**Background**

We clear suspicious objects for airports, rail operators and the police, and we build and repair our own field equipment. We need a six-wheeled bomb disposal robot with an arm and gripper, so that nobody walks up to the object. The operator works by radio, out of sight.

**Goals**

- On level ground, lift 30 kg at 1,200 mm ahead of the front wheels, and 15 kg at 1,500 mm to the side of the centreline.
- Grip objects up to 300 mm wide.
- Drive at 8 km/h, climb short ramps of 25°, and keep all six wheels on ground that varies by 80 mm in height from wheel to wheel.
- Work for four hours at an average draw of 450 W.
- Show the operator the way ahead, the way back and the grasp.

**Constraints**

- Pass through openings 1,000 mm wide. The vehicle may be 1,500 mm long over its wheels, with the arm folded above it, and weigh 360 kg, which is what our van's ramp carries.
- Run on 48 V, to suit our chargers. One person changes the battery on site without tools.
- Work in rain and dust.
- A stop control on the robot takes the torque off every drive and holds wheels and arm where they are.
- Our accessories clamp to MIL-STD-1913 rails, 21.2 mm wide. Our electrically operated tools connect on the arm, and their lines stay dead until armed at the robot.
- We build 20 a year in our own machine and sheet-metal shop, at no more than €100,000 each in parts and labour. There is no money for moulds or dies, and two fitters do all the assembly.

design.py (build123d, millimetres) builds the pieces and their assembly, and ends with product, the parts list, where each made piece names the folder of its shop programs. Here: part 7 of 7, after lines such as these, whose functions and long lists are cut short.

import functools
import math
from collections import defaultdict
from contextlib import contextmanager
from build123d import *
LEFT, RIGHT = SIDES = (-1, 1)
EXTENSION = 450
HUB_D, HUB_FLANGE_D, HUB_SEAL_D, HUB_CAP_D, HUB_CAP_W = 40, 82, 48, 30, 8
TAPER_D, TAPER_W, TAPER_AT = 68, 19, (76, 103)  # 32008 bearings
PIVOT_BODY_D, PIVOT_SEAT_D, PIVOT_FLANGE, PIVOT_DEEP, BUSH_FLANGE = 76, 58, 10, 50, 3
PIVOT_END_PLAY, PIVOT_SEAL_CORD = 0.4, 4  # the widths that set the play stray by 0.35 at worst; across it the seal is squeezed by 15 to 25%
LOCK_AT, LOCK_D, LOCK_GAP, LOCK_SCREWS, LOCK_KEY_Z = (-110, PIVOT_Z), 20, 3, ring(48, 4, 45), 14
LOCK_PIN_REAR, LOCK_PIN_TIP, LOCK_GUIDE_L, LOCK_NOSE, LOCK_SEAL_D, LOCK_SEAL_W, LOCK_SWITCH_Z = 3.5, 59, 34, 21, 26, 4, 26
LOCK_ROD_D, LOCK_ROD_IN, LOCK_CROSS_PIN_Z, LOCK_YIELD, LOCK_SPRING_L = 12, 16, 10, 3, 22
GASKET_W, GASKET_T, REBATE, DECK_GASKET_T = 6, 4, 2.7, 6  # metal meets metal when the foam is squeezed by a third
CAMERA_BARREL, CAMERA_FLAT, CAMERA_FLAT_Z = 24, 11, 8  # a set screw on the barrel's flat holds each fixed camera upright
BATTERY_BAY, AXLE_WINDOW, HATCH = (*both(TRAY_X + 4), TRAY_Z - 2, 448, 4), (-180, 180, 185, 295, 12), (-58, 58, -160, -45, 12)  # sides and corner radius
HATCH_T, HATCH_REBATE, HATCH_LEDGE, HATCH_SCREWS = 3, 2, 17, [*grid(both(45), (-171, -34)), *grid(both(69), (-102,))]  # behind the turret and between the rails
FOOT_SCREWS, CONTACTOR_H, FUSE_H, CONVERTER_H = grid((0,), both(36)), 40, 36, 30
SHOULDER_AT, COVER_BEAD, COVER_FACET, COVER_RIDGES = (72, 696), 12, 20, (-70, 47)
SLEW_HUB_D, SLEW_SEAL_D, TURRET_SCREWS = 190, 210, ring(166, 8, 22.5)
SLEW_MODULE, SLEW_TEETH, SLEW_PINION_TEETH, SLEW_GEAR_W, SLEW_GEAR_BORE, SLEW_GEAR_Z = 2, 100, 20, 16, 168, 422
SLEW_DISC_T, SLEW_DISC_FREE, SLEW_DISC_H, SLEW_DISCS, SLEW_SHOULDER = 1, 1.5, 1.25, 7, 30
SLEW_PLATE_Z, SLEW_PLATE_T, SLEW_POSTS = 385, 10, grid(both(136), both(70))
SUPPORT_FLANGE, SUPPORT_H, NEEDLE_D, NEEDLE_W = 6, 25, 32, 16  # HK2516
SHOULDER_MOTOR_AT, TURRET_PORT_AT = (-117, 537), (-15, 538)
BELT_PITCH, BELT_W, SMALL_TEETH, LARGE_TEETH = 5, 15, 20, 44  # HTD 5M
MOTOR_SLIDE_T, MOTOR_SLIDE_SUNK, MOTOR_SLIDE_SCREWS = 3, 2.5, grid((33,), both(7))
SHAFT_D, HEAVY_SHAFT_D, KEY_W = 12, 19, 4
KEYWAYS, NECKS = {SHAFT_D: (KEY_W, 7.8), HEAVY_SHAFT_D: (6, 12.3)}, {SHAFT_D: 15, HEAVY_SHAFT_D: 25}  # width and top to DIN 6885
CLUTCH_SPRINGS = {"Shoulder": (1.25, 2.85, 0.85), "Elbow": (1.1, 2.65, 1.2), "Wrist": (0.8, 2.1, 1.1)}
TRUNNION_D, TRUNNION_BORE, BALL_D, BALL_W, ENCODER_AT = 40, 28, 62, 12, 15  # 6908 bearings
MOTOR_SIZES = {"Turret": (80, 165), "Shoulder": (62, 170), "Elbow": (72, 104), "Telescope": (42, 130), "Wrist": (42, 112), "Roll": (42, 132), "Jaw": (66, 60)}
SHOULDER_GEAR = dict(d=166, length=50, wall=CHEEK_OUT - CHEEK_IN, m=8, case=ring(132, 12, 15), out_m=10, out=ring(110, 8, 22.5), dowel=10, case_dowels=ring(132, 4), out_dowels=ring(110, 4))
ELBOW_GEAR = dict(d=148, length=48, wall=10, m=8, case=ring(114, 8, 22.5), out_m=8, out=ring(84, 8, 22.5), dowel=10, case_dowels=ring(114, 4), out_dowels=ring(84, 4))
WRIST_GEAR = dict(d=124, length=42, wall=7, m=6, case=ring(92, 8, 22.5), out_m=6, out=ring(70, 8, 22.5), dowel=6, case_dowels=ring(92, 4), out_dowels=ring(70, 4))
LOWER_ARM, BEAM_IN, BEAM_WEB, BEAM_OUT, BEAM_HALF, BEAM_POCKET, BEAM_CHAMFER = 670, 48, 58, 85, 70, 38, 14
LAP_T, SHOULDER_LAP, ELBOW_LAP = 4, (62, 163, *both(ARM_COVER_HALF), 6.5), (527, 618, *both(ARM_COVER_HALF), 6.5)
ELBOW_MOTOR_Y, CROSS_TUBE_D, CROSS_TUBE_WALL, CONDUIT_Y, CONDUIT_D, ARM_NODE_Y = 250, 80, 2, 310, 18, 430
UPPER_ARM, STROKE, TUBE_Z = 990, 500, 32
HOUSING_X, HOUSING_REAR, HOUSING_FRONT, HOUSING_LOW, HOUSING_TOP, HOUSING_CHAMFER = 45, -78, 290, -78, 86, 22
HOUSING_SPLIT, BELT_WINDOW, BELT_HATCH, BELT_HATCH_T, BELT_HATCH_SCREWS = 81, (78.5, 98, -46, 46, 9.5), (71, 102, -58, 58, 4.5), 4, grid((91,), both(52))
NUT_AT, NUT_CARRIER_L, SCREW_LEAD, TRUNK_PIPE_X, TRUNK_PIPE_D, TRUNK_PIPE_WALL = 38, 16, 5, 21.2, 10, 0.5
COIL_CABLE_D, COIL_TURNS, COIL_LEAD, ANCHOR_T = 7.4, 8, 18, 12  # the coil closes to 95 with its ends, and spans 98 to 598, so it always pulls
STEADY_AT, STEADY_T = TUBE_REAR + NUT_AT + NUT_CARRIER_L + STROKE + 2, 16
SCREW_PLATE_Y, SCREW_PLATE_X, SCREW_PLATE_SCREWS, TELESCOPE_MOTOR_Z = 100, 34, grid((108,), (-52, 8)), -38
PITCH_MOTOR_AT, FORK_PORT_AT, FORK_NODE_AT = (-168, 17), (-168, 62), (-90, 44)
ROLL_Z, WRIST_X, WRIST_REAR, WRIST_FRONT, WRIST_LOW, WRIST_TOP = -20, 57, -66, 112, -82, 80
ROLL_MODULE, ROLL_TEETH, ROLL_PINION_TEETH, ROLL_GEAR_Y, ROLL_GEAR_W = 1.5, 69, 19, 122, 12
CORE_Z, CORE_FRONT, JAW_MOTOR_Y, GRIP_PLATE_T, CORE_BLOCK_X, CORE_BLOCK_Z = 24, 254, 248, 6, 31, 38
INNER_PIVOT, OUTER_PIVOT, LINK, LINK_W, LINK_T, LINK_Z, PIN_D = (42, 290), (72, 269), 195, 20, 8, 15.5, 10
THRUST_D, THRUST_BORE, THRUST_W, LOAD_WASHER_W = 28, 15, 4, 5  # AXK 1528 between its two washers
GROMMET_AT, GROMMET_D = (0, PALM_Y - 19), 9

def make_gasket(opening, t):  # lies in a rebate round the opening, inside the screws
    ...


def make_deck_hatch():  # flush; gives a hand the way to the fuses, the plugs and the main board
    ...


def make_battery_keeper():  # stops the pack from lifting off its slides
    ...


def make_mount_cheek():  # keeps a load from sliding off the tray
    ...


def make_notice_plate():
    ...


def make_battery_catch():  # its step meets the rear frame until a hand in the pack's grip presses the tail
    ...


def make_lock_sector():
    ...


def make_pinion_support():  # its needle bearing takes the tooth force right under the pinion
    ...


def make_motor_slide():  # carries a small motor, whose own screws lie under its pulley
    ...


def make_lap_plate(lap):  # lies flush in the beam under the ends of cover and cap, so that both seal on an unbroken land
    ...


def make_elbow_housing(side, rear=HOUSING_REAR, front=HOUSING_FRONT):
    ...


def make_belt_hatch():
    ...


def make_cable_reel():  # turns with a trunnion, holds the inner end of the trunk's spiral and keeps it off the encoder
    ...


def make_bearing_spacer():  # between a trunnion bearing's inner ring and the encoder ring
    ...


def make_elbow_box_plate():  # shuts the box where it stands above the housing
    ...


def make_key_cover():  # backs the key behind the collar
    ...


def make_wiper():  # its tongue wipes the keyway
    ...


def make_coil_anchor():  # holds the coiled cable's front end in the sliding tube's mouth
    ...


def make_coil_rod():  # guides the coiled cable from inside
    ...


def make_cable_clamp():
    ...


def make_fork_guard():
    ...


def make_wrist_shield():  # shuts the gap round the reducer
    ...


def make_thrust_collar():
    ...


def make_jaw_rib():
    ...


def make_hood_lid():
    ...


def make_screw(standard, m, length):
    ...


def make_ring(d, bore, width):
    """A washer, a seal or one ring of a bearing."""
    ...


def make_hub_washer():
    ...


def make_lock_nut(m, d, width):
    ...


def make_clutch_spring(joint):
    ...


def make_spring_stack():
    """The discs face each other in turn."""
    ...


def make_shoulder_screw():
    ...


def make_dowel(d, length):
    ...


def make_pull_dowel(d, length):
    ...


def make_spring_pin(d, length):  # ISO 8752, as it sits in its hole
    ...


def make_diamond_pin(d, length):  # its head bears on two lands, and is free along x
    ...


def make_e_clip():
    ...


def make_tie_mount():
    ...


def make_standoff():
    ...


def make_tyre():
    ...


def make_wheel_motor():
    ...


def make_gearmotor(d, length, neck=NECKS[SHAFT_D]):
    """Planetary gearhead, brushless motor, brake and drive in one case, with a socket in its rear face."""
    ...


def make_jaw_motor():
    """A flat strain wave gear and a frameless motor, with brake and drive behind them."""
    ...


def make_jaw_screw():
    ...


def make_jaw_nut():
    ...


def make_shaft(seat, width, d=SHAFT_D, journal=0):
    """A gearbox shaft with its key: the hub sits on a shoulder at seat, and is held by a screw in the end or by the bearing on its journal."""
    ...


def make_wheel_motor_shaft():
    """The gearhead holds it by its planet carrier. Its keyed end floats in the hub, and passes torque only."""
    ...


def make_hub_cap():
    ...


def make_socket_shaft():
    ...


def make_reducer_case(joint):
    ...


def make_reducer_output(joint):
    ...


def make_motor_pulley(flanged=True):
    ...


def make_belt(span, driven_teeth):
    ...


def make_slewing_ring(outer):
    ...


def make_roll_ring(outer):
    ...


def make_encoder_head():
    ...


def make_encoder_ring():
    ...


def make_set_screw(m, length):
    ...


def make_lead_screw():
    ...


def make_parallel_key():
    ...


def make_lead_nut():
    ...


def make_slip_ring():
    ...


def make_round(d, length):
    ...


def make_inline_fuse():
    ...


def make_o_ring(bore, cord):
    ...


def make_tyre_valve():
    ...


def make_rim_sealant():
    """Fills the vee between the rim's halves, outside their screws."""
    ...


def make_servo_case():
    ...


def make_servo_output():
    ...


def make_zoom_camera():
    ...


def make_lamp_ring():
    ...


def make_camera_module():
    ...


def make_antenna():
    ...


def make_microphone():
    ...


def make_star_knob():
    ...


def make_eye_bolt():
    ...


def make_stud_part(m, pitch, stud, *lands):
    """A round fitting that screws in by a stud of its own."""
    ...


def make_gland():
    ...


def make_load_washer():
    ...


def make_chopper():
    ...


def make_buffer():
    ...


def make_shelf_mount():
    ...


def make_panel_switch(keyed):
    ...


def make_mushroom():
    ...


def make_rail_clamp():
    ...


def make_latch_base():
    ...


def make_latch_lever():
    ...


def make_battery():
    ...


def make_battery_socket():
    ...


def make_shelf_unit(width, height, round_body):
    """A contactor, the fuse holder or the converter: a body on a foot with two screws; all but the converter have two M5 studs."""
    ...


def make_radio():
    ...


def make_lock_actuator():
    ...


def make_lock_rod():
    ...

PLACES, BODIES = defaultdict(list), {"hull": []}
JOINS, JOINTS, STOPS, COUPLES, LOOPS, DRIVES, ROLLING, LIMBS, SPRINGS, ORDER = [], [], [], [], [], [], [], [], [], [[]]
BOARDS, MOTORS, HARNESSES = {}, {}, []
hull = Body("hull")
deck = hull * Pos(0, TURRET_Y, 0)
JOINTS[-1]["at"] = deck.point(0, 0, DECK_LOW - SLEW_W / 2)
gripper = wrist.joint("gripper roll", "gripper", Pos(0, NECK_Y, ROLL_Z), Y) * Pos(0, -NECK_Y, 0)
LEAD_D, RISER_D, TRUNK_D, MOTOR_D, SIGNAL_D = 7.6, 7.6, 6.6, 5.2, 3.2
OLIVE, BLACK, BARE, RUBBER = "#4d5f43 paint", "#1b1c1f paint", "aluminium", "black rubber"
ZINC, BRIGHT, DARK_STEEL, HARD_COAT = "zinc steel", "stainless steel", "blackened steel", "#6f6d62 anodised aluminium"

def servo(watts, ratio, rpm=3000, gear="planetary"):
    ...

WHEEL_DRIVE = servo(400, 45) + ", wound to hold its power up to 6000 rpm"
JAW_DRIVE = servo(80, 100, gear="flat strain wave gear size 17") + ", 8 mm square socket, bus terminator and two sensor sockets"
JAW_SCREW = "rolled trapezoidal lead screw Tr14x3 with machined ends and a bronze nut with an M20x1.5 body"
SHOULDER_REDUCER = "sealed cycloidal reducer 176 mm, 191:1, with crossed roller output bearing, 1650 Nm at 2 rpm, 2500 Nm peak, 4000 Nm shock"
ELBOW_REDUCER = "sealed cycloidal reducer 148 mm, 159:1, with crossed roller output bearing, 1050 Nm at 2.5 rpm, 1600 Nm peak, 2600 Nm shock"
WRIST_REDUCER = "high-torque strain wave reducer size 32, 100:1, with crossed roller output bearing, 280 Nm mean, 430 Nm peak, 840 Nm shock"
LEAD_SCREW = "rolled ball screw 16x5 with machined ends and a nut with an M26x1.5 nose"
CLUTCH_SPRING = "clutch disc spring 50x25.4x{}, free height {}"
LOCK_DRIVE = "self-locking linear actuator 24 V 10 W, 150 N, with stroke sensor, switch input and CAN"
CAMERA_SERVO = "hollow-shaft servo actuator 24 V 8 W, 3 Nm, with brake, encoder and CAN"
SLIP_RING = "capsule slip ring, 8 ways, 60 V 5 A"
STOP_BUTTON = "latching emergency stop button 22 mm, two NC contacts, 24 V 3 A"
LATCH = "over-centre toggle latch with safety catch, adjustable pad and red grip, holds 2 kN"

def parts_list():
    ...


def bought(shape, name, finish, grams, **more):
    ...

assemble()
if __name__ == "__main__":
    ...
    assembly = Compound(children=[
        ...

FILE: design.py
        PLACES["Shoulder belt"][0] * make_belt(math.dist(SHOULDER_AT, SHOULDER_MOTOR_AT), LARGE_TEETH),  # Shoulder belt-1
        PLACES["Elbow belt"][0] * make_belt(LOWER_ARM - ELBOW_MOTOR_Y, LARGE_TEETH),  # Elbow belt-1
        PLACES["Wrist belt"][0] * make_belt(math.hypot(*PITCH_MOTOR_AT), LARGE_TEETH),  # Wrist belt-1
        PLACES["Telescope belt"][0] * make_belt(TUBE_Z - TELESCOPE_MOTOR_Z, SMALL_TEETH),  # Telescope belt-1
        *[at * make_ring(18, 5.3, 1.2) for at in PLACES["Shaft washer"]],  # Shaft washer
        *[at * make_ring(BALL_D, 51.1, BALL_W) for at in PLACES["Trunnion bearing outer"]],  # Trunnion bearing outer
        *[at * make_ring(51, TRUNNION_D, BALL_W) for at in PLACES["Trunnion bearing inner"]],  # Trunnion bearing inner
        *[at * make_encoder_ring() for at in PLACES["Encoder ring"]],  # Encoder ring
        *[at * make_encoder_head() for at in PLACES["Encoder head"]],  # Encoder head
        PLACES["Lead screw"][0] * make_lead_screw(),  # Lead screw-1
        PLACES["Lead nut"][0] * make_lead_nut(),  # Lead nut-1
        PLACES["Screw bearing outer"][0] * make_ring(28, 20.1, 12),  # Screw bearing outer-1
        PLACES["Screw bearing inner"][0] * make_ring(20, SHAFT_D, 12),  # Screw bearing inner-1
        PLACES["Roll bearing outer"][0] * make_roll_ring(True),  # Roll bearing outer-1
        PLACES["Roll bearing inner"][0] * make_roll_ring(False),  # Roll bearing inner-1
        PLACES["Slip ring stator"][0] * make_slip_ring(),  # Slip ring stator-1
        PLACES["Slip ring rotor"][0] * make_round(16, 26),  # Slip ring rotor-1
        PLACES["Grip force sensor"][0] * make_load_washer(),  # Grip force sensor-1
        *[at * make_e_clip() for at in PLACES["Pin clip"]],  # Pin clip
        *[at * make_standoff() for at in PLACES["Standoff"]],  # Standoff
        PLACES["Microphone"][0] * make_microphone(),  # Microphone-1
        *[at * make_star_knob() for at in PLACES["Star knob"]],  # Star knob
        *[at * make_servo_case() for at in PLACES["Camera servo"]],  # Camera servo
        *[at * make_servo_output() for at in PLACES["Camera servo output"]],  # Camera servo output
        PLACES["Zoom camera"][0] * make_zoom_camera(),  # Zoom camera-1
        PLACES["Lamp ring"][0] * make_lamp_ring(),  # Lamp ring-1
        PLACES["Camera window"][0] * make_round(37, 2.5),  # Camera window-1
        *[at * make_ring(TRUNK_PIPE_D + 0.4, COIL_CABLE_D, STEADY_T / 2) for at in PLACES["Cable bush"]],  # Cable bush
        PLACES["Cable gland"][0] * make_gland(),  # Cable gland-1
        *[at * make_stud_part(8, 1.25, 14, (14, 3), (10, 6), (15, 14)) for at in PLACES["Red terminal"]],  # Red terminal
        *[at * make_stud_part(8, 1.25, 14, (14, 3), (10, 6), (15, 14)) for at in PLACES["Black terminal"]],  # Black terminal
        PLACES["Hub washer"][0] * make_hub_washer(),  # Hub washer-1
        PLACES["Parallel key"][0] * make_parallel_key(),  # Parallel key-1
        *[at * make_lock_nut(22, 31, 6) for at in PLACES["Switch nut"]],  # Switch nut
        *[at * make_tie_mount() for at in PLACES["Tie mount"]],  # Tie mount
        PLACES["Deck hatch"][0] * make_deck_hatch(),  # Deck hatch-1
        PLACES["Hatch gasket"][0] * make_gasket(HATCH, HATCH_T),  # Hatch gasket-1
        PLACES["Battery gasket"][0] * make_gasket(BATTERY_BAY, GASKET_T),  # Battery gasket-1
        PLACES["Axle gasket"][0] * make_gasket(AXLE_WINDOW, GASKET_T),  # Axle gasket-1
        *[at * make_battery_keeper() for at in PLACES["Battery keeper"]],  # Battery keeper
        *[at * make_jaw_rib() for at in PLACES["Jaw rib"]],  # Jaw rib
        *[at * make_o_ring(PIVOT_BODY_D, PIVOT_SEAL_CORD) for at in PLACES["Pivot seal"]],  # Pivot seal
        *[at * make_tyre_valve() for at in PLACES["Tyre valve"]],  # Tyre valve
        *[at * make_rim_sealant() for at in PLACES["Rim sealant"]],  # Rim sealant
        *[at * make_ring(GROMMET_D - 0.1, 6, GRIP_PLATE_T) for at in PLACES["Grommet"]],  # Grommet
        PLACES["Drive sleeve"][0] * make_ring(20.7, 16.05, 10),  # Drive sleeve-1
        PLACES["Jaw fuse"][0] * make_inline_fuse(),  # Jaw fuse-1
        PLACES["Camera grommet"][0] * make_ring(13.9, 11, 7),  # Camera grommet-1
        *[at * make_ring(9.9, SIGNAL_D, 6) for at in PLACES["Sealing grommet"]],  # Sealing grommet
        PLACES["Thrust collar"][0] * make_thrust_collar(),  # Thrust collar-1
        PLACES["Hood lid"][0] * make_hood_lid(),  # Hood lid-1
        PLACES["Jaw screw"][0] * make_jaw_screw(),  # Jaw screw-1
        PLACES["Jaw nut"][0] * make_jaw_nut(),  # Jaw nut-1
        *[at * make_ring(THRUST_D, THRUST_BORE, THRUST_W) for at in PLACES["Thrust bearing"]],  # Thrust bearing
        PLACES["Collar bush"][0] * make_ring(THRUST_BORE + 2, THRUST_BORE, 6),  # Collar bush-1
        *[at * make_ring(10, 5.3, 1) for at in PLACES["Washer M5"]],  # Washer M5
        PLACES["Screw pulley"][0] * make_motor_pulley(False),  # Screw pulley-1
        *[at * make_motor_slide() for at in PLACES["Motor slide"]],  # Motor slide
        *[at * make_set_screw(3, 6) for at in PLACES["Set screw M3x6"]],  # Set screw M3x6
        PLACES["Wrist shield"][0] * make_wrist_shield(),  # Wrist shield-1
        PLACES["Roll pinion bearing"][0] * make_ring(16, SHAFT_D + 0.02, 10),  # Roll pinion bearing-1
        PLACES["Pinion support"][0] * make_pinion_support(),  # Pinion support-1
        PLACES["Turret pinion bearing"][0] * make_ring(NEEDLE_D, NECKS[HEAVY_SHAFT_D] + 0.04, NEEDLE_W),  # Turret pinion bearing-1
        PLACES["Lock sector"][0] * make_lock_sector(),  # Lock sector-1
        *[at * make_battery_catch() for at in PLACES["Battery catch"]],  # Battery catch
        PLACES["Wiper"][0] * make_wiper(),  # Wiper-1
        *[at * make_mount_cheek() for at in PLACES["Mount cheek"]],  # Mount cheek
        PLACES["Notice plate"][0] * make_notice_plate(),  # Notice plate-1
        *[at * make_lap_plate(ELBOW_LAP) for at in PLACES["Elbow lap plate"]],  # Elbow lap plate
        PLACES["Shoulder lap plate"][0] * make_lap_plate(SHOULDER_LAP),  # Shoulder lap plate-1
        PLACES["Elbow box plate"][0] * make_elbow_box_plate(),  # Elbow box plate-1
        PLACES["Cable clamp"][0] * make_cable_clamp(),  # Cable clamp-1
        *[at * make_fork_guard() for at in PLACES["Fork guard"]],  # Fork guard
        PLACES["Brake chopper"][0] * make_chopper(),  # Brake chopper-1
        PLACES["Vent membrane"][0] * make_round(62, 0.5),  # Vent membrane-1
        *[at * make_lock_nut(16, 24, 4) for at in PLACES["Socket nut"]],  # Socket nut
        *[at * make_stud_part(5, 0.8, 7, (22, 7)) for at in PLACES["Fork foot"]],  # Fork foot
        PLACES["Charge cap"][0] * make_stud_part(20, 1.5, 6, (36, 3), (28, 9)),  # Charge cap-1
        *[at * make_bearing_spacer() for at in PLACES["Bearing spacer"]],  # Bearing spacer
        *[at * make_shoulder_screw() for at in PLACES["Shoulder screw 8x30"]],  # Shoulder screw 8x30
        *[at * make_hub_cap() for at in PLACES["Hub cap"]],  # Hub cap
        PLACES["Lock spring"][0] * make_ring(11.5, 9.1, LOCK_SPRING_L),  # Lock spring-1
        PLACES["Lock seal"][0] * make_ring(LOCK_SEAL_D, LOCK_D - 1, LOCK_SEAL_W),  # Lock seal-1
        PLACES["Lock switch"][0] * make_stud_part(5, 0.5, 20.5, (8, 10)),  # Lock switch-1
        *[at * make_dowel(4, 18) for at in PLACES["Dowel 4x18"]],  # Dowel 4x18
        *[at * make_o_ring(CAMERA_BARREL - 0.4, 2) for at in PLACES["Camera seal"]],  # Camera seal
        *[at * make_set_screw(4, 6) for at in PLACES["Set screw M4x6"]],  # Set screw M4x6
        *[at * make_set_screw(4, 16) for at in PLACES["Set screw M4x16"]],  # Set screw M4x16
        PLACES["Key cover"][0] * make_key_cover(),  # Key cover-1
        PLACES["Coil anchor"][0] * make_coil_anchor(),  # Coil anchor-1
        *[at * make_coil_rod() for at in PLACES["Coil rod"]],  # Coil rod
        PLACES["Elbow ring"][0] * make_elbow_housing(LEFT, HOUSING_REAR, HOUSING_SPLIT),  # Elbow ring-1
        PLACES["Belt hatch"][0] * make_belt_hatch(),  # Belt hatch-1
        *[at * make_cable_reel() for at in PLACES["Cable reel"]],  # Cable reel
        *[at * make_dowel(5, 24) for at in PLACES["Dowel 5x24"]],  # Dowel 5x24
        *[at * make_dowel(5, 26) for at in PLACES["Dowel 5x26"]],  # Dowel 5x26
        *[at * make_dowel(6, 14) for at in PLACES["Dowel 6x14"]],  # Dowel 6x14
        *[at * make_dowel(6, 16) for at in PLACES["Dowel 6x16"]],  # Dowel 6x16
        *[at * make_dowel(6, 24) for at in PLACES["Dowel 6x24"]],  # Dowel 6x24
        *[at * make_dowel(6, 45) for at in PLACES["Dowel 6x45"]],  # Dowel 6x45
        *[at * make_spring_pin(6, 16) for at in PLACES["Spring pin 6x16"]],  # Spring pin 6x16
        *[at * make_spring_pin(10, 20) for at in PLACES["Spring pin 10x20"]],  # Spring pin 10x20
        *[at * make_spring_pin(10, 24) for at in PLACES["Spring pin 10x24"]],  # Spring pin 10x24
        *[at * make_pull_dowel(10, 24) for at in PLACES["Dowel 10x24"]],  # Dowel 10x24
        PLACES["Diamond pin 10x24"][0] * make_diamond_pin(10, 24),  # Diamond pin 10x24-1
        *[at * make_pull_dowel(12, 30) for at in PLACES["Dowel 12x30"]],  # Dowel 12x30
        *[at * make_screw("ISO7380", 3, 5) for at in PLACES["Button screw M3x5"]],  # Button screw M3x5
        *[at * make_screw("ISO7380", 3, 6) for at in PLACES["Button screw M3x6"]],  # Button screw M3x6
        *[at * make_screw("ISO7380", 3, 10) for at in PLACES["Button screw M3x10"]],  # Button screw M3x10
        *[at * make_screw("ISO7380", 4, 6) for at in PLACES["Button screw M4x6"]],  # Button screw M4x6
        *[at * make_screw("ISO7380", 4, 8) for at in PLACES["Button screw M4x8"]],  # Button screw M4x8
        *[at * make_screw("ISO7380", 4, 10) for at in PLACES["Button screw M4x10"]],  # Button screw M4x10
        *[at * make_screw("ISO7380", 4, 12) for at in PLACES["Button screw M4x12"]],  # Button screw M4x12
        *[at * make_screw("ISO7380", 4, 16) for at in PLACES["Button screw M4x16"]],  # Button screw M4x16
        *[at * make_screw("ISO7380", 5, 10) for at in PLACES["Button screw M5x10"]],  # Button screw M5x10
        *[at * make_screw("ISO7380", 5, 16) for at in PLACES["Button screw M5x16"]],  # Button screw M5x16
        *[at * make_screw("ISO7380", 6, 16) for at in PLACES["Button screw M6x16"]],  # Button screw M6x16
        *[at * make_screw("ISO7380", 8, 12) for at in PLACES["Button screw M8x12"]],  # Button screw M8x12
        *[at * make_screw("ISO7380", 8, 35) for at in PLACES["Button screw M8x35"]],  # Button screw M8x35
        *[at * make_screw("ISO4762", 3, 10) for at in PLACES["Cap screw M3x10"]],  # Cap screw M3x10
        *[at * make_screw("ISO4762", 3, 30) for at in PLACES["Cap screw M3x30"]],  # Cap screw M3x30
        *[at * make_screw("ISO4762", 4, 12) for at in PLACES["Cap screw M4x12"]],  # Cap screw M4x12
        *[at * make_screw("ISO4762", 4, 16) for at in PLACES["Cap screw M4x16"]],  # Cap screw M4x16
        *[at * make_screw("ISO4762", 4, 20) for at in PLACES["Cap screw M4x20"]],  # Cap screw M4x20
        *[at * make_screw("ISO4762", 4, 25) for at in PLACES["Cap screw M4x25"]],  # Cap screw M4x25
        *[at * make_screw("ISO4762", 4, 30) for at in PLACES["Cap screw M4x30"]],  # Cap screw M4x30
        *[at * make_screw("ISO4762", 4, 50) for at in PLACES["Cap screw M4x50"]],  # Cap screw M4x50
        *[at * make_screw("ISO4762", 5, 12) for at in PLACES["Cap screw M5x12"]],  # Cap screw M5x12
        *[at * make_screw("ISO4762", 5, 16) for at in PLACES["Cap screw M5x16"]],  # Cap screw M5x16
        *[at * make_screw("ISO4762", 5, 20) for at in PLACES["Cap screw M5x20"]],  # Cap screw M5x20
        *[at * make_screw("ISO4762", 5, 25) for at in PLACES["Cap screw M5x25"]],  # Cap screw M5x25
        *[at * make_screw("ISO4762", 5, 60) for at in PLACES["Cap screw M5x60"]],  # Cap screw M5x60
        *[at * make_screw("ISO4762", 6, 16) for at in PLACES["Cap screw M6x16"]],  # Cap screw M6x16
        *[at * make_screw("ISO4762", 6, 20) for at in PLACES["Cap screw M6x20"]],  # Cap screw M6x20
        *[at * make_screw("ISO4762", 6, 35) for at in PLACES["Cap screw M6x35"]],  # Cap screw M6x35
        *[at * make_screw("ISO4762", 6, 50) for at in PLACES["Cap screw M6x50"]],  # Cap screw M6x50
        *[at * make_screw("ISO4762", 6, 60) for at in PLACES["Cap screw M6x60"]],  # Cap screw M6x60
        *[at * make_screw("ISO4762", 8, 16) for at in PLACES["Cap screw M8x16"]],  # Cap screw M8x16
        *[at * make_screw("ISO4762", 8, 20) for at in PLACES["Cap screw M8x20"]],  # Cap screw M8x20
        *[at * make_screw("ISO4762", 8, 25) for at in PLACES["Cap screw M8x25"]],  # Cap screw M8x25
        *[at * make_screw("ISO4762", 8, 60) for at in PLACES["Cap screw M8x60"]],  # Cap screw M8x60
        *[at * make_screw("ISO4762", 10, 25) for at in PLACES["Cap screw M10x25"]],  # Cap screw M10x25
        *[at * make_screw("ISO4762", 10, 35) for at in PLACES["Cap screw M10x35"]],  # Cap screw M10x35
        *[at * make_screw("ISO10642", 3, 8) for at in PLACES["Sunk screw M3x8"]],  # Sunk screw M3x8
        *[at * make_screw("ISO10642", 3, 10) for at in PLACES["Sunk screw M3x10"]],  # Sunk screw M3x10
        *[at * make_screw("ISO10642", 4, 8) for at in PLACES["Sunk screw M4x8"]],  # Sunk screw M4x8
        *[at * make_screw("ISO10642", 4, 10) for at in PLACES["Sunk screw M4x10"]],  # Sunk screw M4x10
        *[at * make_screw("ISO10642", 4, 12) for at in PLACES["Sunk screw M4x12"]],  # Sunk screw M4x12
        *[at * make_screw("ISO10642", 4, 16) for at in PLACES["Sunk screw M4x16"]],  # Sunk screw M4x16
        *[at * make_screw("ISO10642", 4, 25) for at in PLACES["Sunk screw M4x25"]],  # Sunk screw M4x25
        *[at * make_screw("ISO10642", 5, 12) for at in PLACES["Sunk screw M5x12"]],  # Sunk screw M5x12
        *[at * make_screw("ISO10642", 5, 16) for at in PLACES["Sunk screw M5x16"]],  # Sunk screw M5x16
        *[at * make_screw("ISO10642", 5, 20) for at in PLACES["Sunk screw M5x20"]],  # Sunk screw M5x20
        *[at * make_screw("ISO10642", 6, 16) for at in PLACES["Sunk screw M6x16"]],  # Sunk screw M6x16
        *[at * make_screw("ISO10642", 6, 20) for at in PLACES["Sunk screw M6x20"]],  # Sunk screw M6x20
        *[at * make_screw("ISO10642", 6, 25) for at in PLACES["Sunk screw M6x25"]],  # Sunk screw M6x25
        *[at * make_screw("ISO10642", 8, 20) for at in PLACES["Sunk screw M8x20"]],  # Sunk screw M8x20
        *[at * make_screw("ISO10642", 8, 25) for at in PLACES["Sunk screw M8x25"]],  # Sunk screw M8x25
        *[at * make_screw("ISO10642", 10, 25) for at in PLACES["Sunk screw M10x25"]],  # Sunk screw M10x25
        *[at * make_screw("ISO10642", 10, 30) for at in PLACES["Sunk screw M10x30"]],  # Sunk screw M10x30
    ])

    product = {
        "name": "Six-wheeled bomb disposal robot",
        "yearly": 20,
        "pieces": {
            **parts_list(),
            "Tyre": bought(make_tyre(), "tubeless all-terrain tyre 16x6.50-8", "#2b2c2f rubber", 4300, material="rubber NR"),
            "Wheel motor": bought(make_wheel_motor(), WHEEL_DRIVE, "black paint", 3900),
            "Wheel motor shaft": bought(make_wheel_motor_shaft(), WHEEL_DRIVE, "steel", 130),
            "Wheel bearing cup": bought(make_ring(TAPER_D, 59.1, TAPER_W), "tapered roller bearing 32008", "steel", 100),
            "Wheel bearing cone": bought(make_ring(59, HUB_D, TAPER_W), "tapered roller bearing 32008", "steel", 170),
            "Hub seal": bought(make_ring(TAPER_D, HUB_SEAL_D, 8), "cassette shaft seal 48x68x8", RUBBER, 40, material="rubber NBR"),
            "Lock nut": bought(make_lock_nut(40, 58, 9), "self-locking shaft nut M40x1.5", ZINC, 85),
            "Thin nut M12": {"bought": "ISO4035 M12", "finish": BRIGHT},
            "Nut M16": {"bought": "ISO4032 M16", "finish": BRIGHT},
            "Bump stop": bought(make_buffer(), "rubber buffer 26x20 on an M12 spindle, class 8.8", "#55585a plastic", 80),
            "Eye bolt": bought(make_eye_bolt(), "eye bolt DIN 580 M12", OLIVE, 180, material="steel"),
            "Breather": bought(make_stud_part(12, 1.5, 8, (28, 6), (14, 20)), "breather plug M12x1.5", BRIGHT, 30),
            "Camera module": bought(make_camera_module(), "sealed colour and infrared camera with LED ring, CAN-switched video, 24 V 3 W", "black plastic", 45),
            "Lock actuator": bought(make_lock_actuator(), LOCK_DRIVE, "black paint", 380),
            "Lock actuator rod": bought(make_lock_rod(), LOCK_DRIVE, "steel", 50),
            "Battery": bought(make_battery(), "LiFePO4 battery pack 48 V 42 Ah 100 A with protection circuit, thermistor and charging socket", "dark grey paint", 21000),
            "Battery socket": bought(make_battery_socket(), "blind-mate battery drawer connector 125 A, floating 2 mm each way in its flange, with two M5 studs", "grey plastic", 120),
            "Shelf mount": bought(make_shelf_mount(), "anti-vibration mount 15x15 M4", "black plastic", 8),
            "Contactor": bought(make_shelf_unit(44, CONTACTOR_H, True), "sealed DC contactor 100 A, coil 24 V 3 W", "black plastic", 190),
            "Main fuse": bought(make_shelf_unit(24, FUSE_H, False), "MIDI fuse holder with fuse 58 V 80 A", "black plastic", 50),
            "Converter": bought(make_shelf_unit(60, CONVERTER_H, False), "DC-DC converter 48 V to 24 V 150 W with input fuse and enable input", BARE, 320),
            "Latch base": bought(make_latch_base(), LATCH, ZINC, 70),
            "Latch lever": bought(make_latch_lever(), LATCH, "#c8323c plastic", 60),
            "Slewing ring outer": bought(make_slewing_ring(True), "crossed roller slewing bearing 140x274x30", "steel", 5200),
            "Slewing ring inner": bought(make_slewing_ring(False), "crossed roller slewing bearing 140x274x30", "steel", 4500),
            "Turret seal": bought(make_ring(SLEW_SEAL_D, SLEW_HUB_D, 10), "radial shaft seal 190x210x10", RUBBER, 110, material="rubber NBR"),
            "Turret clutch spring": bought(make_spring_stack(), f"stack of {SLEW_DISCS} disc springs DIN 2093 18x8.2x1 in series, free height {SLEW_DISCS * SLEW_DISC_FREE}", DARK_STEEL, 11),
            "Turret motor": bought(make_gearmotor(*MOTOR_SIZES["Turret"], NECKS[HEAVY_SHAFT_D]), servo(200, 180), "black paint", 4100),
            "Turret motor shaft": bought(make_shaft(SLEW_GEAR_Z - 1 - SLEW_PLATE_Z, SLEW_GEAR_W, HEAVY_SHAFT_D), servo(200, 180), "steel", 230),
            "Stop button": bought(make_panel_switch(False), STOP_BUTTON, "#e0b020 plastic", 45),
            "Stop button head": bought(make_mushroom(), STOP_BUTTON, "#c0281e plastic", 10),
            "Key switch": bought(make_panel_switch(True), "key switch 22 mm, off, on and armed, two contacts, 60 V 2 A", BRIGHT, 60),
            "Accessory socket": bought(make_stud_part(16, 1.5, 12, (24, 4), (19, 9), (23, 20)), "sealed six-pin panel socket M16 with cap", "#55584a paint", 35),
            "Rail clamp": bought(make_rail_clamp(), "MIL-STD-1913 rail clamp with M6 thread", BLACK, 110),
            "Radio": bought(make_radio(), "radio and video link with CAN, two SMA sockets, 24 V 15 W", BARE, 320),
            "Antenna": bought(make_antenna(), "whip antenna on a spring base, with SMA socket", "black plastic", 380),
            "Shoulder motor": bought(make_gearmotor(*MOTOR_SIZES["Shoulder"]), servo(500, 4.3), "black paint", 2700),

            "Shoulder motor shaft": bought(make_shaft(SHOULDER_GEAR["wall"] + 1, 19), servo(500, 4.3), "steel", 58),
            "Elbow motor": bought(make_gearmotor(*MOTOR_SIZES["Elbow"]), servo(400, 3.5), "black paint", 2200),
            "Elbow motor shaft": bought(make_shaft(ELBOW_GEAR["wall"] - 1, 19), servo(400, 3.5), "steel", 49),
            "Telescope motor": bought(make_gearmotor(*MOTOR_SIZES["Telescope"]), servo(150, 10, 6000), "black paint", 880),
            "Telescope motor shaft": bought(make_shaft(MOTOR_SLIDE_SUNK + 1, 19), servo(150, 10, 6000), "steel", 42),
            "Wrist motor": bought(make_gearmotor(*MOTOR_SIZES["Wrist"]), servo(150, 8.6, 6000), "black paint", 780),
            "Wrist motor shaft": bought(make_shaft(MOTOR_SLIDE_SUNK + 1, 19), servo(150, 8.6, 6000), "steel", 42),
            "Roll motor": bought(make_gearmotor(*MOTOR_SIZES["Roll"]), servo(90, 156, 6000), "black paint", 920),
            "Roll motor shaft": bought(make_shaft(ROLL_GEAR_Y - WRIST_FRONT, ROLL_GEAR_W, SHAFT_D, 11), servo(90, 156, 6000), "steel", 55),
            "Jaw motor": bought(make_jaw_motor(), JAW_DRIVE, "black paint", 720),
            "Jaw motor shaft": bought(make_socket_shaft(), JAW_DRIVE, "steel", 27),
            "Shoulder reducer case": bought(make_reducer_case("Shoulder"), SHOULDER_REDUCER, OLIVE, 4800),
            "Shoulder reducer output": bought(make_reducer_output("Shoulder"), SHOULDER_REDUCER, "steel", 3600),
            "Shoulder reducer input": bought(make_shaft(SHOULDER_GEAR["wall"] + 1, 25), SHOULDER_REDUCER, "steel", 64),
            "Elbow reducer case": bought(make_reducer_case("Elbow"), ELBOW_REDUCER, OLIVE, 3200),
            "Elbow reducer output": bought(make_reducer_output("Elbow"), ELBOW_REDUCER, "steel", 2600),
            "Elbow reducer input": bought(make_shaft(ELBOW_GEAR["wall"] + 1, 25), ELBOW_REDUCER, "steel", 57),
            "Wrist reducer case": bought(make_reducer_case("Wrist"), WRIST_REDUCER, "steel", 1700),
            "Wrist reducer output": bought(make_reducer_output("Wrist"), WRIST_REDUCER, "steel", 900),
            "Wrist reducer input": bought(make_shaft(WRIST_GEAR["wall"] + 1, 25), WRIST_REDUCER, "steel", 53),
            "Shoulder clutch spring": bought(make_clutch_spring("Shoulder"), CLUTCH_SPRING.format(*CLUTCH_SPRINGS["Shoulder"]), DARK_STEEL, 14),
            "Elbow clutch spring": bought(make_clutch_spring("Elbow"), CLUTCH_SPRING.format(*CLUTCH_SPRINGS["Elbow"]), DARK_STEEL, 12.5),
            "Wrist clutch spring": bought(make_clutch_spring("Wrist"), CLUTCH_SPRING.format(*CLUTCH_SPRINGS["Wrist"]), DARK_STEEL, 9),
            "Clutch nut": bought(make_lock_nut(25, 38, 7), "self-locking shaft nut M25x1.5", ZINC, 28),
            "Motor pulley": bought(make_motor_pulley(), "timing pulley HTD 5M, 20 teeth, 15 wide, bore 12 with keyway", BARE, 35),
            "Shoulder belt": bought(make_belt(math.dist(SHOULDER_AT, SHOULDER_MOTOR_AT), LARGE_TEETH), "high-torque timing belt HTD 655-5M-15 with aramid cords, 600 N working pull", RUBBER, 38, material="rubber CR"),
            "Elbow belt": bought(make_belt(LOWER_ARM - ELBOW_MOTOR_Y, LARGE_TEETH), "high-torque timing belt HTD 1000-5M-15 with aramid cords, 600 N working pull", RUBBER, 58, material="rubber CR"),
            "Wrist belt": bought(make_belt(math.hypot(*PITCH_MOTOR_AT), LARGE_TEETH), "high-torque timing belt HTD 500-5M-15 with aramid cords, 600 N working pull", RUBBER, 29, material="rubber CR"),
            "Telescope belt": bought(make_belt(TUBE_Z - TELESCOPE_MOTOR_Z, SMALL_TEETH), "high-torque timing belt HTD 240-5M-15 with aramid cords, 600 N working pull", RUBBER, 14, material="rubber CR"),
            "Shaft washer": bought(make_ring(18, 5.3, 1.2), "shaft end washer 5.3x18x1.2", BRIGHT, 2),
            "Trunnion bearing outer": bought(make_ring(BALL_D, 51.1, BALL_W), "sealed ball bearing 6908-2RS", "steel", 65),
            "Trunnion bearing inner": bought(make_ring(51, TRUNNION_D, BALL_W), "sealed ball bearing 6908-2RS", "steel", 45),
            "Encoder ring": bought(make_encoder_ring(), "magnetic scale ring 40x54x5 on a hub with an M3 thread", DARK_STEEL, 35),
            "Encoder head": bought(make_encoder_head(), "absolute encoder read head with end-of-travel limits, CAN, 24 V 1 W", "black plastic", 8),
            "Lead screw": bought(make_lead_screw(), LEAD_SCREW, "steel", 850),
            "Lead nut": bought(make_lead_nut(), LEAD_SCREW, "steel", 150),
            "Screw bearing outer": bought(make_ring(28, 20.1, 12), "double-row angular contact ball bearing 3001-2RS", "steel", 18),
            "Screw bearing inner": bought(make_ring(20, SHAFT_D, 12), "double-row angular contact ball bearing 3001-2RS", "steel", 12),
            "Roll bearing outer": bought(make_roll_ring(True), "sealed crossed roller bearing 28x96x13 with mounting holes", "steel", 310),
            "Roll bearing inner": bought(make_roll_ring(False), "sealed crossed roller bearing 28x96x13 with mounting holes", "steel", 250),
            "Slip ring stator": bought(make_slip_ring(), SLIP_RING, "black plastic", 35),
            "Slip ring rotor": bought(make_round(16, 26), SLIP_RING, "black plastic", 15),
            "Grip force sensor": bought(make_load_washer(), "load washer 20 kN with CAN amplifier, 24 V 0.5 W", BRIGHT, 16),
            "Pin clip": {"bought": "DIN6799 8", "finish": BRIGHT},
            "Standoff": bought(make_standoff(), "hexagon standoff M3x5, male and female", "brass", 1),
            "Microphone": bought(make_microphone(), "all-round microphone with flange, 24 V 0.2 W", "#55585a plastic", 60),
            "Star knob": bought(make_star_knob(), "star knob DIN 6336 with M10 stud", "black plastic", 65),
            "Camera servo": bought(make_servo_case(), CAMERA_SERVO, "black paint", 170),
            "Camera servo output": bought(make_servo_output(), CAMERA_SERVO, BARE, 60),
            "Zoom camera": bought(make_zoom_camera(), "zoom block camera with remote focus, CAN-switched video, 24 V 5 W", "black plastic", 260),
            "Lamp ring": bought(make_lamp_ring(), "LED lamp with four lenses, 24 V 6 W", "#c8ccd0 plastic", 25),
            "Camera window": bought(make_round(37, 2.5), "glass window 37x2.5", "clear", 7, material="glass"),
            "Cable bush": bought(make_ring(TRUNK_PIPE_D + 0.4, COIL_CABLE_D, STEADY_T / 2), "strain relief bush for 7.4 mm cable", RUBBER, 1, material="rubber NBR"),
            "Cable gland": bought(make_gland(), "cable gland M16x1.5 with a two-hole sealing insert, 3.2 and 2.7", "black plastic", 9),
            "Red terminal": bought(make_stud_part(8, 1.25, 14, (14, 3), (10, 6), (15, 14)), "insulated tool-line binding post, red", "#c0281e plastic", 9),
            "Black terminal": bought(make_stud_part(8, 1.25, 14, (14, 3), (10, 6), (15, 14)), "insulated tool-line binding post, black", "black plastic", 9),
            "Hub washer": bought(make_hub_washer(), "countersunk shaft end washer 5.5x25x3", BRIGHT, 10),
            "Parallel key": bought(make_parallel_key(), "parallel key DIN 6885 B 4x4x16", "steel", 2),
            "Switch nut": bought(make_lock_nut(22, 31, 6), "panel nut M22x1.5", "black plastic", 3),
            "Tie mount": bought(make_tie_mount(), "bonded cable tie mount 12x10", "black plastic", 0.3, material="ABS"),
            "Pivot seal": bought(make_o_ring(PIVOT_BODY_D, PIVOT_SEAL_CORD), "O-ring 76x4", RUBBER, 4, material="rubber NBR"),
            "Tyre valve": bought(make_tyre_valve(), "swivel elbow tyre valve, Schrader, with sealed M5 stud and cap", "black plastic", 8, material="brass"),
            "Rim sealant": bought(make_rim_sealant(), "bead of silicone rim sealant", RUBBER, 10, material="silicone"),
            "Grommet": bought(make_ring(GROMMET_D - 0.1, 6, GRIP_PLATE_T), "sleeve grommet 6x9x6", RUBBER, 0.3, material="rubber EPDM"),
            "Drive sleeve": bought(make_ring(20.7, 16.05, 10), "rubber sleeve 16x20.7x10", RUBBER, 2, material="rubber NBR"),
            "Jaw fuse": bought(make_inline_fuse(), "in-line fuse holder with leads and fuse 58 V 5 A", "black plastic", 4),
            "Camera grommet": bought(make_ring(13.9, 11, 7), "sleeve grommet 11x14x7", RUBBER, 0.5, material="rubber EPDM"),
            "Sealing grommet": bought(make_ring(9.9, SIGNAL_D, 6), "sealing grommet for 3.2 mm cable, hole 10", RUBBER, 0.6, material="rubber EPDM"),
            "Jaw screw": bought(make_jaw_screw(), JAW_SCREW, "steel", 100),
            "Jaw nut": bought(make_jaw_nut(), JAW_SCREW, "bronze", 65),
            "Thrust bearing": bought(make_ring(THRUST_D, THRUST_BORE, THRUST_W), "needle thrust bearing AXK 1528 with two washers, 15x28x4, 36 kN static", "steel", 11),
            "Collar bush": bought(make_ring(THRUST_BORE + 2, THRUST_BORE, 6), "wrapped plain bush 15x17x6", "bronze", 2.4),
            "Washer M5": {"bought": "ISO7089 M5", "finish": BRIGHT},
            "Screw pulley": bought(make_motor_pulley(False), "timing pulley HTD 5M without flanges, 20 teeth, 15 wide, bore 12 with keyway", BARE, 30),
            "Set screw M3x6": {"bought": "ISO4026 M3x6", "finish": BRIGHT},
            "Roll pinion bearing": bought(make_ring(16, SHAFT_D + 0.02, 10), "drawn cup needle bearing HK1210", "steel", 5),
            "Turret pinion bearing": bought(make_ring(NEEDLE_D, NECKS[HEAVY_SHAFT_D] + 0.04, NEEDLE_W), "drawn cup needle bearing HK2516", "steel", 27),
            "Brake chopper": bought(make_chopper(), "brake chopper with resistor, clamps at 56 V, 1.4 kW for 3 s, 150 W on a metal wall", BARE, 520),
            "Vent membrane": bought(make_round(62, 0.5), "self-adhesive waterproof vent membrane 62", "black plastic", 1.5),
            "Socket nut": bought(make_lock_nut(16, 24, 4), "panel nut M16x1.5", "brass", 6),
            "Fork foot": bought(make_stud_part(5, 0.8, 7, (22, 7)), "rubber foot 22x7 with M5 stud", "black plastic", 6),
            "Charge cap": bought(make_stud_part(20, 1.5, 6, (36, 3), (28, 9)), "sealing cap M20x1.5 for the charging socket", "#55585a plastic", 11),
            "Spring pin 6x16": bought(make_spring_pin(6, 16), "heavy slotted spring pin ISO 8752 6x16, hardened stainless", BRIGHT, 2.1),
            "Spring pin 10x20": bought(make_spring_pin(10, 20), "heavy slotted spring pin ISO 8752 10x20, hardened stainless", BRIGHT, 7.4),
            "Spring pin 10x24": bought(make_spring_pin(10, 24), "heavy slotted spring pin ISO 8752 10x24, hardened stainless", BRIGHT, 8.9),
            "Dowel 10x24": bought(make_pull_dowel(10, 24), "hardened dowel pin DIN 7979 D 10 m6 x 24 with pulling thread and air flat", "steel", 12.5),
            "Diamond pin 10x24": bought(make_diamond_pin(10, 24), "hardened diamond locating pin, head 10 g6 x 12, shank 10 m6 x 12 with pulling thread", "steel", 10),
            "Dowel 12x30": bought(make_pull_dowel(12, 30), "hardened dowel pin DIN 7979 D 12 m6 x 30 with pulling thread and air flat", "steel", 24),
            "Camera seal": bought(make_o_ring(CAMERA_BARREL - 0.4, 2), "O-ring 23.5x2", RUBBER, 0.3, material="rubber EPDM"),
            "Set screw M4x6": {"bought": "ISO4026 M4x6", "finish": BRIGHT},
            "Set screw M4x16": {"bought": "ISO4026 M4x16", "finish": BRIGHT},
            "Lock spring": bought(make_ring(11.5, 9.1, LOCK_SPRING_L), "compression spring 1.2x11.5, free length 36, 7 active coils, 2.65 N/mm", ZINC, 2.6),
            "Lock seal": bought(make_ring(LOCK_SEAL_D, LOCK_D - 1, LOCK_SEAL_W), "metal-cased wiper and rod seal 20x26x4", RUBBER, 3, material="rubber NBR"),
            "Lock switch": bought(make_stud_part(5, 0.5, 20.5, (8, 10)), "inductive proximity switch M5x0.5 with collar, 24 V 0.2 W", BRIGHT, 7),
            "Hub cap": bought(make_hub_cap(), "sealing end cap VK 30x8, a steel cup in a rubber skin", RUBBER, 9, material="rubber NBR"),
            "Shoulder screw 8x30": bought(make_shoulder_screw(), "shoulder screw ISO 7379 8x30 with M6 thread, class 12.9", DARK_STEEL, 19),
        },
        "bodies": BODIES,
        # Screws are stainless A4-80. Their locking compound, and the flange sealant under covers without a gasket, are not listed
        "joins": JOINS,
        "joints": JOINTS,
        "stops": STOPS,
        "loops": LOOPS,
        "limbs": LIMBS,
        "springs": SPRINGS,
        "couples": COUPLES,
        "drives": DRIVES,
        "rolls": {"along": [0, 1, 0], "wheels": ROLLING},
        # The controller keeps the links apart. From the joints' encoders, the load (weighed by the motors' currents) and the hull's tilt sensor it works out the centre of mass,
        #   and stops any move that leaves less than 3 degrees before the robot tips over the front axle or the tyres' centre lines, or the hull over the rockers' pivots.
        #   It ramps the wheels within the angle that is left, and counts on the front tyres aside only while the lock's switch reports them locked.
        # The reach from the turret's axis, of tool and wrist, that this leaves in the worst pose with the tool below 1500, on level ground / 10 degrees downhill:
        #            ahead          aside          astern
        #   empty    full / full    full / 1900    1750 / 1400
        #   15 kg    full / 1950    1900 / 1350    1350 / 1100
        #   30 kg    2000 / 1500    1500 / 1100    1200 / 900
        #   50 kg    1550 / 1200    1300 / 900     1000 / 750
        # With the lower arm drawn back and the gripper stretched out, 30 kg reach 2200 ahead and 15 kg 2200 aside on level ground, 7 degrees from tipping.
        "tools": [{"on": "Gripper core-1", "at": gripper.point(0, INNER_PIVOT[1] + LINK + 40, 0), "payload_kg": 30}],
        # BAT48: battery, 48 V, on 16 mm2 and fused at 80 A, within which the controller keeps the sum of the drives; six wheels at their rating take 57 A.
        #   It feeds the contactors, and through a 5 A fuse the precharge relay and the converter, which the key switch enables.
        # DRIVE48: behind two contactors in series, whose coils run through the stop button and a transistor of the main board. A chopper clamps it at 56 V.
        #   A 15 A fuse and a cable of its own, two AWG18 cores to a pole, for each wheel motor, the turret motor and the shoulder motor; their drives draw 14 A at most.
        #   ARM48, fused at 15 A, goes up the trunk from node board to node board on three cores to a pole, which bear 21.6 A, and contacts that bear 16.5.
        #     In the heaviest lift elbow, telescope and wrist together take 13 A of it, which two cores would still bear.
        #   MOTOR48 has a fast 15 A fuse on each node board; JAW48, 5 A, feeds the roll motor and goes on through the slip ring.
        # 24 V: converter, 6.25 A, of which all loads together take 5.8, in three branches.
        #   +24V, fused at 2 A, takes 0.8: main board, RUN24 and the coils, and nothing that leads outside.
        #   AUX24, 3 A, takes 1.7: each deck socket (0.5 A), driving camera, the axle lock and the turret's encoder behind a resettable 0.75 A fuse of its own.
        #   ARM24, 4 A, takes 3.3. On each node board, socket b (radio 0.63 A, mast 1.13 A) has a fast 2 A fuse;
        #     a (accessory sockets 0.5 A, turret camera) and c (encoders, microphone) each have a resettable one of 0.75 A.
        # RUN24: through the stop button's first contact. In each gearmotor it feeds the logic, the gate drivers and the switch that lifts the spring brake,
        #   so the stop button takes the torque off and shuts the brakes whatever the rolling motors put on DRIVE48.
        # FIRE24: through the stop button's second contact, the key's armed position and a relay of the main board, which grounds it at rest.
        #   It alone charges the node boards' firing capacitors and pulls their relays; at rest these short each pair of posts and part it from the robot.
        # The main board commands the drives and reads the joint encoders over CAN; the cameras take turns on one video pair to the radio.
        # One node board serves four places, so some of its sockets stay empty; its lamp is for service, with the cover off.
        "harnesses": HARNESSES,
        # These are screwed together on the bench, their bores lined up on mandrels; their dowel holes get the last reaming through both, and they stay a set
        "tolerances": {"together": [["Turret body", "Left cheek"], ["Turret body", "Right cheek"], ["Wrist body", "Roll plate"], ["Wrist body", "Wrist nose"], ["Roll plate", "Wrist nose"],
                                    ["Palm block", "Gripper plate"]]},
        "order": ORDER[0],
        "show": [
            {"move": {"roll": 400, "telescope": -EXTENSION, "camera pan": 40}, "seconds": 1.2},
            {"move": {"turret": -25, "shoulder": -90, "elbow": 64, "telescope": -150, "wrist": -25, "jaws": 40, "camera pan": 0, "camera tilt": -20}, "seconds": 1.8},
            {"move": {"gripper roll": 90, "telescope": -80}, "seconds": 0.7},
            {"move": {"jaws": -5}, "seconds": 0.6},
            {"move": {"turret": 35, "shoulder": -30, "elbow": 40, "telescope": -EXTENSION, "wrist": 15, "gripper roll": 0, "camera tilt": 0, "roll": 0}, "seconds": 1.8},
        ],
        "spec": {"grams": 320000, "volts": 48, "watts": 450, "run_hours": 4, "size": [880, None, None]},
    }
